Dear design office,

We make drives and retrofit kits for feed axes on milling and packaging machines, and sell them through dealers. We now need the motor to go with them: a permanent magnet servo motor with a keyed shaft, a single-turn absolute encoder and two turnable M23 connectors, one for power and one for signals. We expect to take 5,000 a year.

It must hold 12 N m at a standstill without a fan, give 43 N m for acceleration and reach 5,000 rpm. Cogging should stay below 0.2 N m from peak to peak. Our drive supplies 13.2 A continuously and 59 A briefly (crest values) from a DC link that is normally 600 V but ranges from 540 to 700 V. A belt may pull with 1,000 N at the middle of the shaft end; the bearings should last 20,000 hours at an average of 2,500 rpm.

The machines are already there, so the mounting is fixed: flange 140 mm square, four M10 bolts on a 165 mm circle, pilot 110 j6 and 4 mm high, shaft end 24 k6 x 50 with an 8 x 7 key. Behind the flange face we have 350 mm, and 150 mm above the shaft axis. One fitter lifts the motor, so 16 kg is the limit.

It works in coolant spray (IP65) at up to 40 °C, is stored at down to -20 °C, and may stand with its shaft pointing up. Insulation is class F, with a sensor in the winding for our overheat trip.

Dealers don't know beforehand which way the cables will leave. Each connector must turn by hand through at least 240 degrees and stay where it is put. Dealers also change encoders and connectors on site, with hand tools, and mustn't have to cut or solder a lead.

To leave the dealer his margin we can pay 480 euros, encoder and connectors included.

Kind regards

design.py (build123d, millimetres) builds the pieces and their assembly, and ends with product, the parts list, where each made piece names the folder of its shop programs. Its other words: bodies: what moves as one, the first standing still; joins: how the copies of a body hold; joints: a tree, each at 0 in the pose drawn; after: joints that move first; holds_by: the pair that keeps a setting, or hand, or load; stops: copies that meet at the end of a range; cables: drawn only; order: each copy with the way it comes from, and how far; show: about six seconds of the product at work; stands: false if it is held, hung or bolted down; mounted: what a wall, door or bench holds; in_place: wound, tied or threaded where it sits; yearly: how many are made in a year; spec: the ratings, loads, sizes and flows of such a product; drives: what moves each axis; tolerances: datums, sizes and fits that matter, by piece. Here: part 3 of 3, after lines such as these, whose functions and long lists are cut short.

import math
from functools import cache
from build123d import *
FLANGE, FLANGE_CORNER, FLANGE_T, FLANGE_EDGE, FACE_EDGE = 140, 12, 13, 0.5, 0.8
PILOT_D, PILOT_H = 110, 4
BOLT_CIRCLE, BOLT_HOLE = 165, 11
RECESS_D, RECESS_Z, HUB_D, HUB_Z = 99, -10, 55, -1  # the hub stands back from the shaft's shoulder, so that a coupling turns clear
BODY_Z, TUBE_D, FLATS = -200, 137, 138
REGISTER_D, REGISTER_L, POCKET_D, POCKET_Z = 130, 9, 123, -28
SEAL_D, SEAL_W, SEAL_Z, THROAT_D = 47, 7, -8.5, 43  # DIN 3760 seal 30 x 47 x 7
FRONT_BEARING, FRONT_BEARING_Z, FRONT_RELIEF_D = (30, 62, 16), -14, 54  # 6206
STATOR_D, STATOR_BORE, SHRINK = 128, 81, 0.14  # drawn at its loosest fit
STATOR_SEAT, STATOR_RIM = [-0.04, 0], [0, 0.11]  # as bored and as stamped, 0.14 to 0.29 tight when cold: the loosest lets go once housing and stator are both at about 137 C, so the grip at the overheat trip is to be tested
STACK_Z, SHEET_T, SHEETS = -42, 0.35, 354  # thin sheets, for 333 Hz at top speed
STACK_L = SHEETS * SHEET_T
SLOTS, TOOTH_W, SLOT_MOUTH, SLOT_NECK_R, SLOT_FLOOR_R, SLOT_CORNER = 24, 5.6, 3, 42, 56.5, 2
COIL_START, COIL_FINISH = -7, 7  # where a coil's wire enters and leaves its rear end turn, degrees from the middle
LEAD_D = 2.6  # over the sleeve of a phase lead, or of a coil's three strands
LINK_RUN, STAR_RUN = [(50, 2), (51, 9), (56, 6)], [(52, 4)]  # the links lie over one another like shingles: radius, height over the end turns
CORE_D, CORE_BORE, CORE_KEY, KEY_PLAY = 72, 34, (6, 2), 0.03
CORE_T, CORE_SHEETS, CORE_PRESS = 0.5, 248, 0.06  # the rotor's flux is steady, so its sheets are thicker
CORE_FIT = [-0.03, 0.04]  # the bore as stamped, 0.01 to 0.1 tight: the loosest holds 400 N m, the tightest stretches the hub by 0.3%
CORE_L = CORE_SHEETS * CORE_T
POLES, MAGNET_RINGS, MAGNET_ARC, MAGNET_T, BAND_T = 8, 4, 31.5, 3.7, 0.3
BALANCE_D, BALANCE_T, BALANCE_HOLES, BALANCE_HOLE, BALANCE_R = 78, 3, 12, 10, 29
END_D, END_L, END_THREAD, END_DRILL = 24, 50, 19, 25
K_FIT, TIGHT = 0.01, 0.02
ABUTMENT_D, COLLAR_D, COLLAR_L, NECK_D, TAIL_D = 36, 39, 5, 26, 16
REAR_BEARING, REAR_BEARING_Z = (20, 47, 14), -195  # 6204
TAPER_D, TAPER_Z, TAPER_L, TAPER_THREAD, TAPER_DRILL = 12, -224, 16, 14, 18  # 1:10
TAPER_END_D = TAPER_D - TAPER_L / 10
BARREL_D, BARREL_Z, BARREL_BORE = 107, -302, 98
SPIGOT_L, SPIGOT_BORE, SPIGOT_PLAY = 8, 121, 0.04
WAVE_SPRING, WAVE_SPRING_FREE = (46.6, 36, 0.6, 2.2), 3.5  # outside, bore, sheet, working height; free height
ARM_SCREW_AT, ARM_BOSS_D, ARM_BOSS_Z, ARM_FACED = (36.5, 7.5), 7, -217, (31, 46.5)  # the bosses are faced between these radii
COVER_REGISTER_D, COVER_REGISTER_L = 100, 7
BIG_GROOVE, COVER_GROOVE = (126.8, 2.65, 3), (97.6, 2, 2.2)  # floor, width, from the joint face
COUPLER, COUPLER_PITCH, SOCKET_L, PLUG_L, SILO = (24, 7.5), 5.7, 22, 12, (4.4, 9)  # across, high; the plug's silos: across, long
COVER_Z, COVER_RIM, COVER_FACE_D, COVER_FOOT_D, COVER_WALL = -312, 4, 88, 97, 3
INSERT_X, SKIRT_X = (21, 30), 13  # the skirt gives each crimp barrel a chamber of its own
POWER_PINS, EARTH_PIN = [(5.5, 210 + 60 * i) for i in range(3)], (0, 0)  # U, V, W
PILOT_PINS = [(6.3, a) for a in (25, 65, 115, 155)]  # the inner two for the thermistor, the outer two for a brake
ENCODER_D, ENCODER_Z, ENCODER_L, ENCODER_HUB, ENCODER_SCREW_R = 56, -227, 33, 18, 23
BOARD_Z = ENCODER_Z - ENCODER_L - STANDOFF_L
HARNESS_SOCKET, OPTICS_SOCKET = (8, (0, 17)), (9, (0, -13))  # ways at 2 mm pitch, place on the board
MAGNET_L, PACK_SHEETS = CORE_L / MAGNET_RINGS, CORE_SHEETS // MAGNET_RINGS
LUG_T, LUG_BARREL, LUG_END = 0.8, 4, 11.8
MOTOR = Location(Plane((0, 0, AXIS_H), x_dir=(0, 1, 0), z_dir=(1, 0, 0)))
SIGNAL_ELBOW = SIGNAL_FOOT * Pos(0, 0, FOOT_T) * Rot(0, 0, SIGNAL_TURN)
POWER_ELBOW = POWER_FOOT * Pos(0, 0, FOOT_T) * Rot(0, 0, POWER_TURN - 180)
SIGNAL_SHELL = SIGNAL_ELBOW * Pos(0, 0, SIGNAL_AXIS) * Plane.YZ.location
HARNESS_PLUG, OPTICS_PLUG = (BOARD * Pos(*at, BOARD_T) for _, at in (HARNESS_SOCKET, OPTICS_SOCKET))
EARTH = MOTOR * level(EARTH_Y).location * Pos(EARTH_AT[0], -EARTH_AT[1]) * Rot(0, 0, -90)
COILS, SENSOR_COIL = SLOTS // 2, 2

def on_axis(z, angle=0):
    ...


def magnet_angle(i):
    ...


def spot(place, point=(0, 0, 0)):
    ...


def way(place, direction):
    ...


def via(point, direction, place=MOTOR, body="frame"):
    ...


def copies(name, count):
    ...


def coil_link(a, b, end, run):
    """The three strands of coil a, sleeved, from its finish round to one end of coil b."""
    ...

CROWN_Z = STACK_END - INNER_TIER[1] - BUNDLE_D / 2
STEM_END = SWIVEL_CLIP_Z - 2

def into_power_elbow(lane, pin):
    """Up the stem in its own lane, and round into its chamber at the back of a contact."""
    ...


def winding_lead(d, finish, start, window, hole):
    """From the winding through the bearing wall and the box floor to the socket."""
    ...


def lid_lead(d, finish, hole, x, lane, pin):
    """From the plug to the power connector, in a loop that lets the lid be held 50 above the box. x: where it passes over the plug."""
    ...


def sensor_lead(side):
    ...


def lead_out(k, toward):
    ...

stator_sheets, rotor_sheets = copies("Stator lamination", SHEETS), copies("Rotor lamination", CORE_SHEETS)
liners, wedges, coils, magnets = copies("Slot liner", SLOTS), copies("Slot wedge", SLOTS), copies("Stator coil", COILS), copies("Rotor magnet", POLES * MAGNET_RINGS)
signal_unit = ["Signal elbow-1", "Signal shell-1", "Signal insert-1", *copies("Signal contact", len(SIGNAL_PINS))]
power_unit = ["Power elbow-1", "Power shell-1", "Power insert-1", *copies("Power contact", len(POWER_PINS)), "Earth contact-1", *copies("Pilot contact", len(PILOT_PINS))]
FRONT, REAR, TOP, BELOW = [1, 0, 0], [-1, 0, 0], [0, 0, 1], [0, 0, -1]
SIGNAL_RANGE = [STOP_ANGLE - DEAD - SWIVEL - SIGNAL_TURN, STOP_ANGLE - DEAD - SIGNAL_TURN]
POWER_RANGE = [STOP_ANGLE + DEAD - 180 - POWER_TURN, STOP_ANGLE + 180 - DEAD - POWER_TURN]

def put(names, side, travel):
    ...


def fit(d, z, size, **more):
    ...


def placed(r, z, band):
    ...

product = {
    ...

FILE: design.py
    "joins": [
        *[[a, b, "glue"] for stack in (stator_sheets, rotor_sheets) for a, b in zip(stack, stack[1:])],  # bonding varnish, baked under pressure
        *[[sheet, "Housing-1", "press"] for sheet in (*stator_sheets[:8], stator_sheets[-1])],
        *[[liner, stator_sheets[0], "glue"] for liner in liners],
        *[[coil, part[(2 * k + side) % SLOTS], "glue"] for k, coil in enumerate(coils) for side in (-1, 2) for part in (liners, wedges)],
        ["End turn cuff-1", stator_sheets[0], "glue"],
        ["End turn cuff-2", stator_sheets[-1], "glue"],
        ["Thermistor-1", coils[SENSOR_COIL], "glue"],
        *[[rotor_sheets[i + end], "Shaft-1", "press"] for i in range(0, CORE_SHEETS, PACK_SHEETS) for end in (0, PACK_SHEETS - 1)],
        *[[plate, "Shaft-1", "press"] for plate in copies("Balance plate", 2)],
        *[[magnet, rotor_sheets[i // POLES * PACK_SHEETS + PACK_SHEETS // 2], "glue"] for i, magnet in enumerate(magnets)],
        ["Rotor band-1", magnets[0], "glue"],
        ["Parallel key-1", "Shaft-1", "press"],
        ["Front bearing inner ring-1", "Shaft-1", "press"],
        ["Rear bearing inner ring-1", "Shaft-1", "press"],
        ["Shaft circlip-1", "Shaft-1", "snap"],
        ["Bore circlip-1", "Housing-1", "snap"],
        ["Lead grommet-1", "Rear shield-1", "snap"],
        ["Shaft seal-1", "Housing-1", "press"],
        ["Dowel-1", "Housing-1", "press"],
        ["Rating plate-1", "Housing-1", "glue"],
        ["Hot-surface sign-1", "Housing-1", "glue"],
        ["Harness socket-1", "Feedback board-1", "solder"],
        ["Optics socket-1", "Feedback board-1", "solder"],
        ["Harness plug-1", "Harness socket-1", "press"],  # both plugs hold by their contacts' friction and a detent
        ["Optics plug-1", "Optics socket-1", "press"],
        ["Winding socket-1", "Socket clip-1", "snap"],
        ["Lid plug-1", "Winding socket-1", "snap"],
        *[[part, unit[min(i, 2)], "press"] for unit in (signal_unit, power_unit) for i, part in enumerate(unit[1:])],  # latched together as sold
        ["Swivel circlip-1", "Signal elbow-1", "snap"],
        ["Swivel circlip-2", "Power elbow-1", "snap"],
    ],
    "joints": [
        {"name": "shaft", "type": "hinge", "on": "frame", "moves": "rotor", "at": spot(MOTOR), "axis": FRONT},
        {"name": "signal swivel", "type": "hinge", "on": "frame", "moves": "signal elbow", "at": spot(SIGNAL_ELBOW), "axis": TOP, "range": SIGNAL_RANGE,
         "holds_by": ["Swivel disc spring-1", "Connector foot-1"]},
        {"name": "power swivel", "type": "hinge", "on": "frame", "moves": "power elbow", "at": spot(POWER_ELBOW), "axis": TOP, "range": POWER_RANGE,
         "holds_by": ["Swivel disc spring-2", "Connector foot-2"], "after": {"signal swivel": -100}},  # the signal shell is turned out of its way first
    ],
    "stops": [
        *[{"joint": "signal swivel", "at": end, "between": ["Signal elbow-1", "Connector foot-1"]} for end in SIGNAL_RANGE],
        *[{"joint": "power swivel", "at": end, "between": ["Power elbow-1", "Connector foot-2"]} for end in POWER_RANGE],
    ],
    "drives": [{"joint": "shaft", "by": [coils[0], magnets[0]], "rated": 12, "peak": 43, "speed": 5000 * 6, "brake": False}],  # lasting torque at a stand; it falls with speed
    # Rails, all from the drive in its cabinet, which also has the stop circuit and the overheat trip, which the motor data set to 140 C at the thermistor:
    #   U, V, W: PWM from a 540 to 700 V link, 13.2 A lasting and 59 A peak as crest values; power contacts, 1.5 mm2 ETFE leads, lid plug, winding socket, 1.5 mm2 sleeved leads, coils in star
    #     the winding gives 90 V rms between lines at 1,000 rpm: top speed takes a link of 650 V or more, and 540 V gives 4,200 rpm
    #   earth: the leading earth contact, which the receptacle bonds to its shell, an unbroken 1.5 mm2 lead with slack, ring terminal on the rear shield
    #   thermistor: pilot contacts 2 and 3, two thin leads through the same plug and socket; pilot contacts 1 and 4 stay free, as there is no brake
    #   8 V, 0.15 A: eight of the twelve signal contacts, harness, feedback board; sine and cosine (1 Vpp into 120 ohm) and an RS-485 pair share the harness
    #   5 V, 0.06 A: regulator on the feedback board, optics lead, encoder; the serial line gives the rotor's angle and the motor data at switching on
    "cables": [
        winding_lead(LEAD_D, "black rubber", lead_out(4, (0.6, 0)), (-7, 37), 0),
        winding_lead(LEAD_D, "red rubber", [*lead_out(3, (0, 0)), via((-1, 54, CROWN_Z - 1), (0.1, -0.4, -1))], (-1, 39), 1),
        winding_lead(LEAD_D, "blue rubber", [*lead_out(2, (-0.5, -1.5)), via((15, 35, CROWN_Z - 5), (-1, 0, -0.6))], (3, 37), 2),
        winding_lead(1.2, "white plastic", sensor_lead(1), (8, 40), 3),
        winding_lead(1.2, "white plastic", sensor_lead(-1), (10, 38), 4),
        lid_lead(2.1, "black plastic", 0, -2.6, (0, -3.4), POWER_PINS[0]),
        lid_lead(2.1, "red plastic", 1, 0.8, (-3.4, 0), POWER_PINS[1]),
        lid_lead(2.1, "blue plastic", 2, 4, (0, 3.4), POWER_PINS[2]),
        lid_lead(1.2, "white plastic", 3, 6.5, (-3.4, 3.2), PILOT_PINS[2]),
        lid_lead(1.2, "white plastic", 4, 8, (-2.2, 5), PILOT_PINS[1]),
        {"d": 2.1, "finish": "green plastic", "through": [via((LUG_END - 1, 0, LUG_BARREL / 2), (1, 0, 0), EARTH), via((22, 0, LUG_BARREL / 2), (1, 0, 0), EARTH), via((29.5, 2, 9.5), (0, 0.2, 1), EARTH),
                                                         via((22, 4, 17), (-1, 0.2, 0), EARTH), via((13, 8, 11), (-0.3, 0.7, -1), EARTH), via((18, 18, 4), (0.4, 1, 0), EARTH),
                                                         *into_power_elbow((3, -0.5), EARTH_PIN)]},
        *[coil_link(k, k + 3, COIL_START, LINK_RUN) for k in range(2, 11)],  # four coils in series make a phase
        *[coil_link(k, k + 1, COIL_FINISH, STAR_RUN) for k in (11, 12)],  # star point: the finishes of the three last coils
        {"d": 4, "finish": "grey plastic", "through": [via((0, 0, 8), (0, 0, 1), HARNESS_PLUG), via((-4, HARNESS_SOCKET[1][1] + 16, BOARD_Z - 25), (-0.2, 1, 0)),
                                                       via((0, 0, STEM_END), (0, 0, 1), SIGNAL_ELBOW), via((0, 0, 9), (0, 0, 1), SIGNAL_ELBOW, "signal elbow"),
                                                       via((0, 0, SKIRT_X), (0, 0, 1), SIGNAL_SHELL, "signal elbow")]},  # its eight cores fan out into the insert's chambers
        {"d": 3, "finish": "grey plastic", "through": [via((0, 0, 8), (0, 0, 1), OPTICS_PLUG), via((0, -25, BOARD_Z - 21), (0, -1, 0)), via((0, -38, BOARD_Z - 4), (0, 0, 1)),
                                                         via((0, -ENCODER_D / 2, BOARD_Z + 14), (0, 1, 0))]},
    ],
    "order": [
        put("Housing-1", TOP, 10),
        {"group": "stator", "steps": [
            *[put(sheet, REAR, 2) for sheet in stator_sheets],  # stacked to length
            put(liners, REAR, 135),
            put(wedges, REAR, 135),  # the inserter draws them in with the coils, before the end turns are formed
            *[{"put": [coil], "in_place": "wound"} for coil in coils],
            put("End turn cuff-1", FRONT, 30),
            put("End turn cuff-2", REAR, 30),
            put("Thermistor-1", REAR, 10),
        ]},
        put("@stator", REAR, 190),  # into the housing at 180 C, where it has 0.16 of play or more; leads on top. Its angle is taken up when the encoder is set
        put(["Front bearing inner ring-1", "Front bearing outer ring-1"], REAR, 200),  # once the housing has cooled
        put("Bore circlip-1", REAR, 180),
        {"group": "rotor", "steps": [
            {"put": ["Shaft-1"]},
            put("Balance plate-1", REAR, 205),
            {"group": "rotor core", "steps": [put(sheet, REAR, 2) for sheet in rotor_sheets]},  # four packs, each stacked to 31 +- 0.25
            put("@rotor core", REAR, 200),  # warmed to 150 C and pressed home
            put("Balance plate-2", REAR, 80),  # pressed up to the core, whatever its length
            *[put(magnet, way(on_axis(0, magnet_angle(i)), (1, 0, 0)), 10) for i, magnet in enumerate(magnets)],  # unmagnetised, each between two ribs
            # Once the band is cured, the rotor is magnetised, north and south in turn, in an eight-pole fixture that its keyway clocks; then it is balanced with putty to G2.5.
            {"put": ["Rotor band-1"], "in_place": "wound"},
            put(["Rear bearing inner ring-1", "Rear bearing outer ring-1"], REAR, 50),
        ]},
        put("@rotor", REAR, 260),  # on a guide, against the magnets' pull; a sleeve through the throat backs the bearing's inner ring
        put("Shaft circlip-1", FRONT, 70),
        put("Dowel-1", REAR, 12),
        {"group": "shield", "steps": [{"put": ["Rear shield-1"]}, put("Lead grommet-1", FRONT, 25), put("Shield O-ring-1", FRONT, 12), put("Bearing wave spring-1", FRONT, 25)]},
        put("@shield", REAR, 55),  # the winding's socket goes ahead through the grommet, and up into the box
        put(copies("Body screw", 4), REAR, 25),
        put("Shaft seal-1", FRONT, 65),
        {"group": "encoder", "steps": [
            {"put": ["Encoder body-1", "Encoder shaft-1"]},
            put("Torque arm-1", FRONT, 10),
            put(copies("Arm screw", 4), FRONT, 15),
            put(copies("Standoff", 3), REAR, 10),
            {"group": "board", "steps": [{"put": ["Feedback board-1"]}, put(["Harness socket-1", "Optics socket-1"], REAR, 10)]},
            put("@board", REAR, 10),
            put(copies("Board screw", 3), REAR, 10),
            put("Optics plug-1", REAR, 10),
        ]},
        put("@encoder", REAR, 90),
        put("Encoder screw-1", REAR, 80),
        put(copies("Wing screw", 4), REAR, 95),
        put("Socket clip-1", TOP, 25),
        put("Clip screw-1", TOP, 25),
        put("Winding socket-1", TOP, 25),
        put("Lid gasket-1", TOP, 10),
        {"group": "lid", "steps": [
            {"put": ["Box lid-1"]},
            put(copies("Foot O-ring", 2), TOP, 10),
            put(copies("Connector foot", 2), TOP, 15),
            put(copies("Foot screw", 8), TOP, 12),
            {"group": "power connector", "steps": [{"put": [*power_unit, "Power cap-1"]}, put("Swivel O-ring-2", BELOW, 15)]},
            put("@power connector", TOP, 25),
            {"group": "signal connector", "steps": [{"put": [*signal_unit, "Signal cap-1"]}, put("Shell O-ring-1", way(SIGNAL_SHELL, (0, 0, 1)), 20), put("Swivel O-ring-1", BELOW, 15)]},
            put("@signal connector", TOP, 25),
            put(copies("Swivel disc spring", 2), BELOW, 10),
            put(copies("Swivel shim ring", 2), BELOW, 10),
            put(copies("Swivel circlip", 2), BELOW, 10),  # while a press holds the spring down
        ]},
        # The receptacles come with their leads crimped in. Once these have passed the feet, their far ends are latched into lid plug and harness plug.
        # The lid is held beside the box on these leads while earth and plug are connected.
        put("Earth lug-1", TOP, 20),
        put("Earth washer-1", TOP, 20),
        put("Earth screw-1", TOP, 25),
        {"put": ["Lid plug-1"], "path": [[-SILO[1] - 0.5, 0, 0], [0, 0, 25]]},
        put("@lid", TOP, 15),
        put(copies("Lid screw", 3), TOP, 70),
        put("Lid screw-4", TOP, 15),  # it lies under the power shell, which is swung aside for the key
        put("Harness plug-1", REAR, 40),
        {"group": "cover", "steps": [{"put": ["Rear cover-1"]}, put("Cover O-ring-1", FRONT, 10)]},
        put("@cover", REAR, 15),
        put(copies("Cover screw", 4), REAR, 15),
        put("Parallel key-1", TOP, 10),
        put("Rating plate-1", [0, 1, 0], 5),
        put("Hot-surface sign-1", [0, 1, 0], 5),
    ],
    "show": [
        {"move": {"signal swivel": -140}, "seconds": 1},
        {"move": {"power swivel": 140}, "seconds": 1},
        {"move": {"shaft": 1080}, "seconds": 2},
        {"move": {"shaft": 720}, "seconds": 1},
        {"move": {"power swivel": 0}, "seconds": 0.7},
        {"move": {"signal swivel": 0}, "seconds": 0.7},
    ],
    "stands": False,
    "mounted": ["Housing-1"],
    # The three lengths that set the wave spring's room are held to 0.05 each: with the bearings' play taken up it presses with 70 to 200 N, cold or hot. The encoder stands within 0.6 of its place.
    "tolerances": {
        "Housing": {"general": "ISO 2768-mK", "datums": [[FLATS / 2 - 2, 0, BODY_Z], [REGISTER_D / 2, 0, BODY_Z + 4]],
                    "features": [fit(PILOT_D, PILOT_H / 2, [-0.009, 0.013], position=0.05),  # j6
                                 fit(FRONT_BEARING[1], FRONT_BEARING_Z - 8, "H7", position=0.04), fit(STATOR_D, STACK_Z - STACK_L / 2, STATOR_SEAT, position=0.04),
                                 fit(REGISTER_D, BODY_Z + 2, "H7"), fit(SEAL_D, SEAL_Z / 2, "H8"),
                                 placed(FRONT_RELIEF_D / 2 + 2, FRONT_BEARING_Z, 0.05), placed(PILOT_D / 2 + 4, 0, 0.1), placed(HUB_D / 2 - 2, HUB_Z, 0.1)]},
        "Rear shield": {"general": "ISO 2768-mK", "datums": [[FLATS / 2 - 2, 0, BODY_Z], [(REGISTER_D - SPIGOT_PLAY) / 2, 0, BODY_Z + 1.5]],
                        "features": [fit(REGISTER_D - SPIGOT_PLAY, BODY_Z + 1.5, "js7"), fit(REAR_BEARING[1], REAR_BEARING_Z - 7, "H7", position=0.03),
                                     fit(BIG_GROOVE[0], BODY_Z + BIG_GROOVE[2] + 1, "h9"), fit(COVER_REGISTER_D, BARREL_Z + 4, "H8"),
                                     placed(WAVE_SPRING[1] / 2, REAR_BEARING_Z - REAR_BEARING[2] - WAVE_SPRING[3], 0.05),
                                     {"at": [ARM_SCREW_AT[0] + 3, ARM_SCREW_AT[1], ARM_BOSS_Z], "place": 0.1}]},
        "Rear cover": {"general": "ISO 2768-mK", "datums": [[BARREL_D / 2 - 1.5, 0, BARREL_Z], [COVER_REGISTER_D / 2 - SPIGOT_PLAY, 0, BARREL_Z + 1]],
                       "features": [fit(COVER_REGISTER_D - 2 * SPIGOT_PLAY, BARREL_Z + 1, "js8"), fit(COVER_GROOVE[0], BARREL_Z + COVER_GROOVE[2] + 1, "js9")]},
        "Shaft": {"general": "ISO 2768-mK", "datums": [[ABUTMENT_D / 2 - 1.8, 0, FRONT_BEARING_Z - FRONT_BEARING[2]], [(FRONT_BEARING[0] + K_FIT) / 2, 0, FRONT_BEARING_Z - 8]],
                  "features": [fit(END_D + K_FIT, END_L / 2, [-0.008, 0.005], position=0.02),  # k6
                               fit(FRONT_BEARING[0] + K_FIT, FRONT_BEARING_Z - 8, [-0.008, 0.001]), fit(REAR_BEARING[0] + K_FIT, REAR_BEARING_Z - 7, [-0.008, 0.001], position=0.015),  # k5
                               fit(CORE_BORE + CORE_PRESS, STACK_Z - CORE_L / 2, "js6", position=0.015),
                               fit(TAPER_D, TAPER_Z + 1, "js6", position=0.015),  # ground in one pass with the taper, which it gauges
                               placed(NECK_D / 2 - 1, REAR_BEARING_Z, 0.05), placed(TAPER_END_D / 2 - 0.7, TAPER_Z - TAPER_L, 0.1), placed(END_D / 2 + 1.2, 0, 0.1)]},
        "Stator lamination": {"features": [fit(STATOR_D + SHRINK, SHEET_T / 2, STATOR_RIM)]},  # both sheets are fitted as stamped
        "Rotor lamination": {"features": [fit(CORE_BORE, CORE_T / 2, CORE_FIT)]},
        "Balance plate": {"general": "ISO 2768-mK", "features": [fit(CORE_BORE, BALANCE_T / 3, "JS7")]},  # stays tight on a hot rotor
    },
    "spec": {"grams": 14000, "size": [END_L - COVER_Z, FLANGE, None], "ip": 65, "rpm": 5000, "volts": 600, "mates": [["Housing-1", f"PCD {BOLT_CIRCLE}"]],
             "loads": [{"on": "Shaft-1", "newtons": 1000, "way": BELOW, "at": spot(MOTOR, (0, 0, END_L / 2))}, {"joint": "shaft", "newton_metres": 43}]},
}
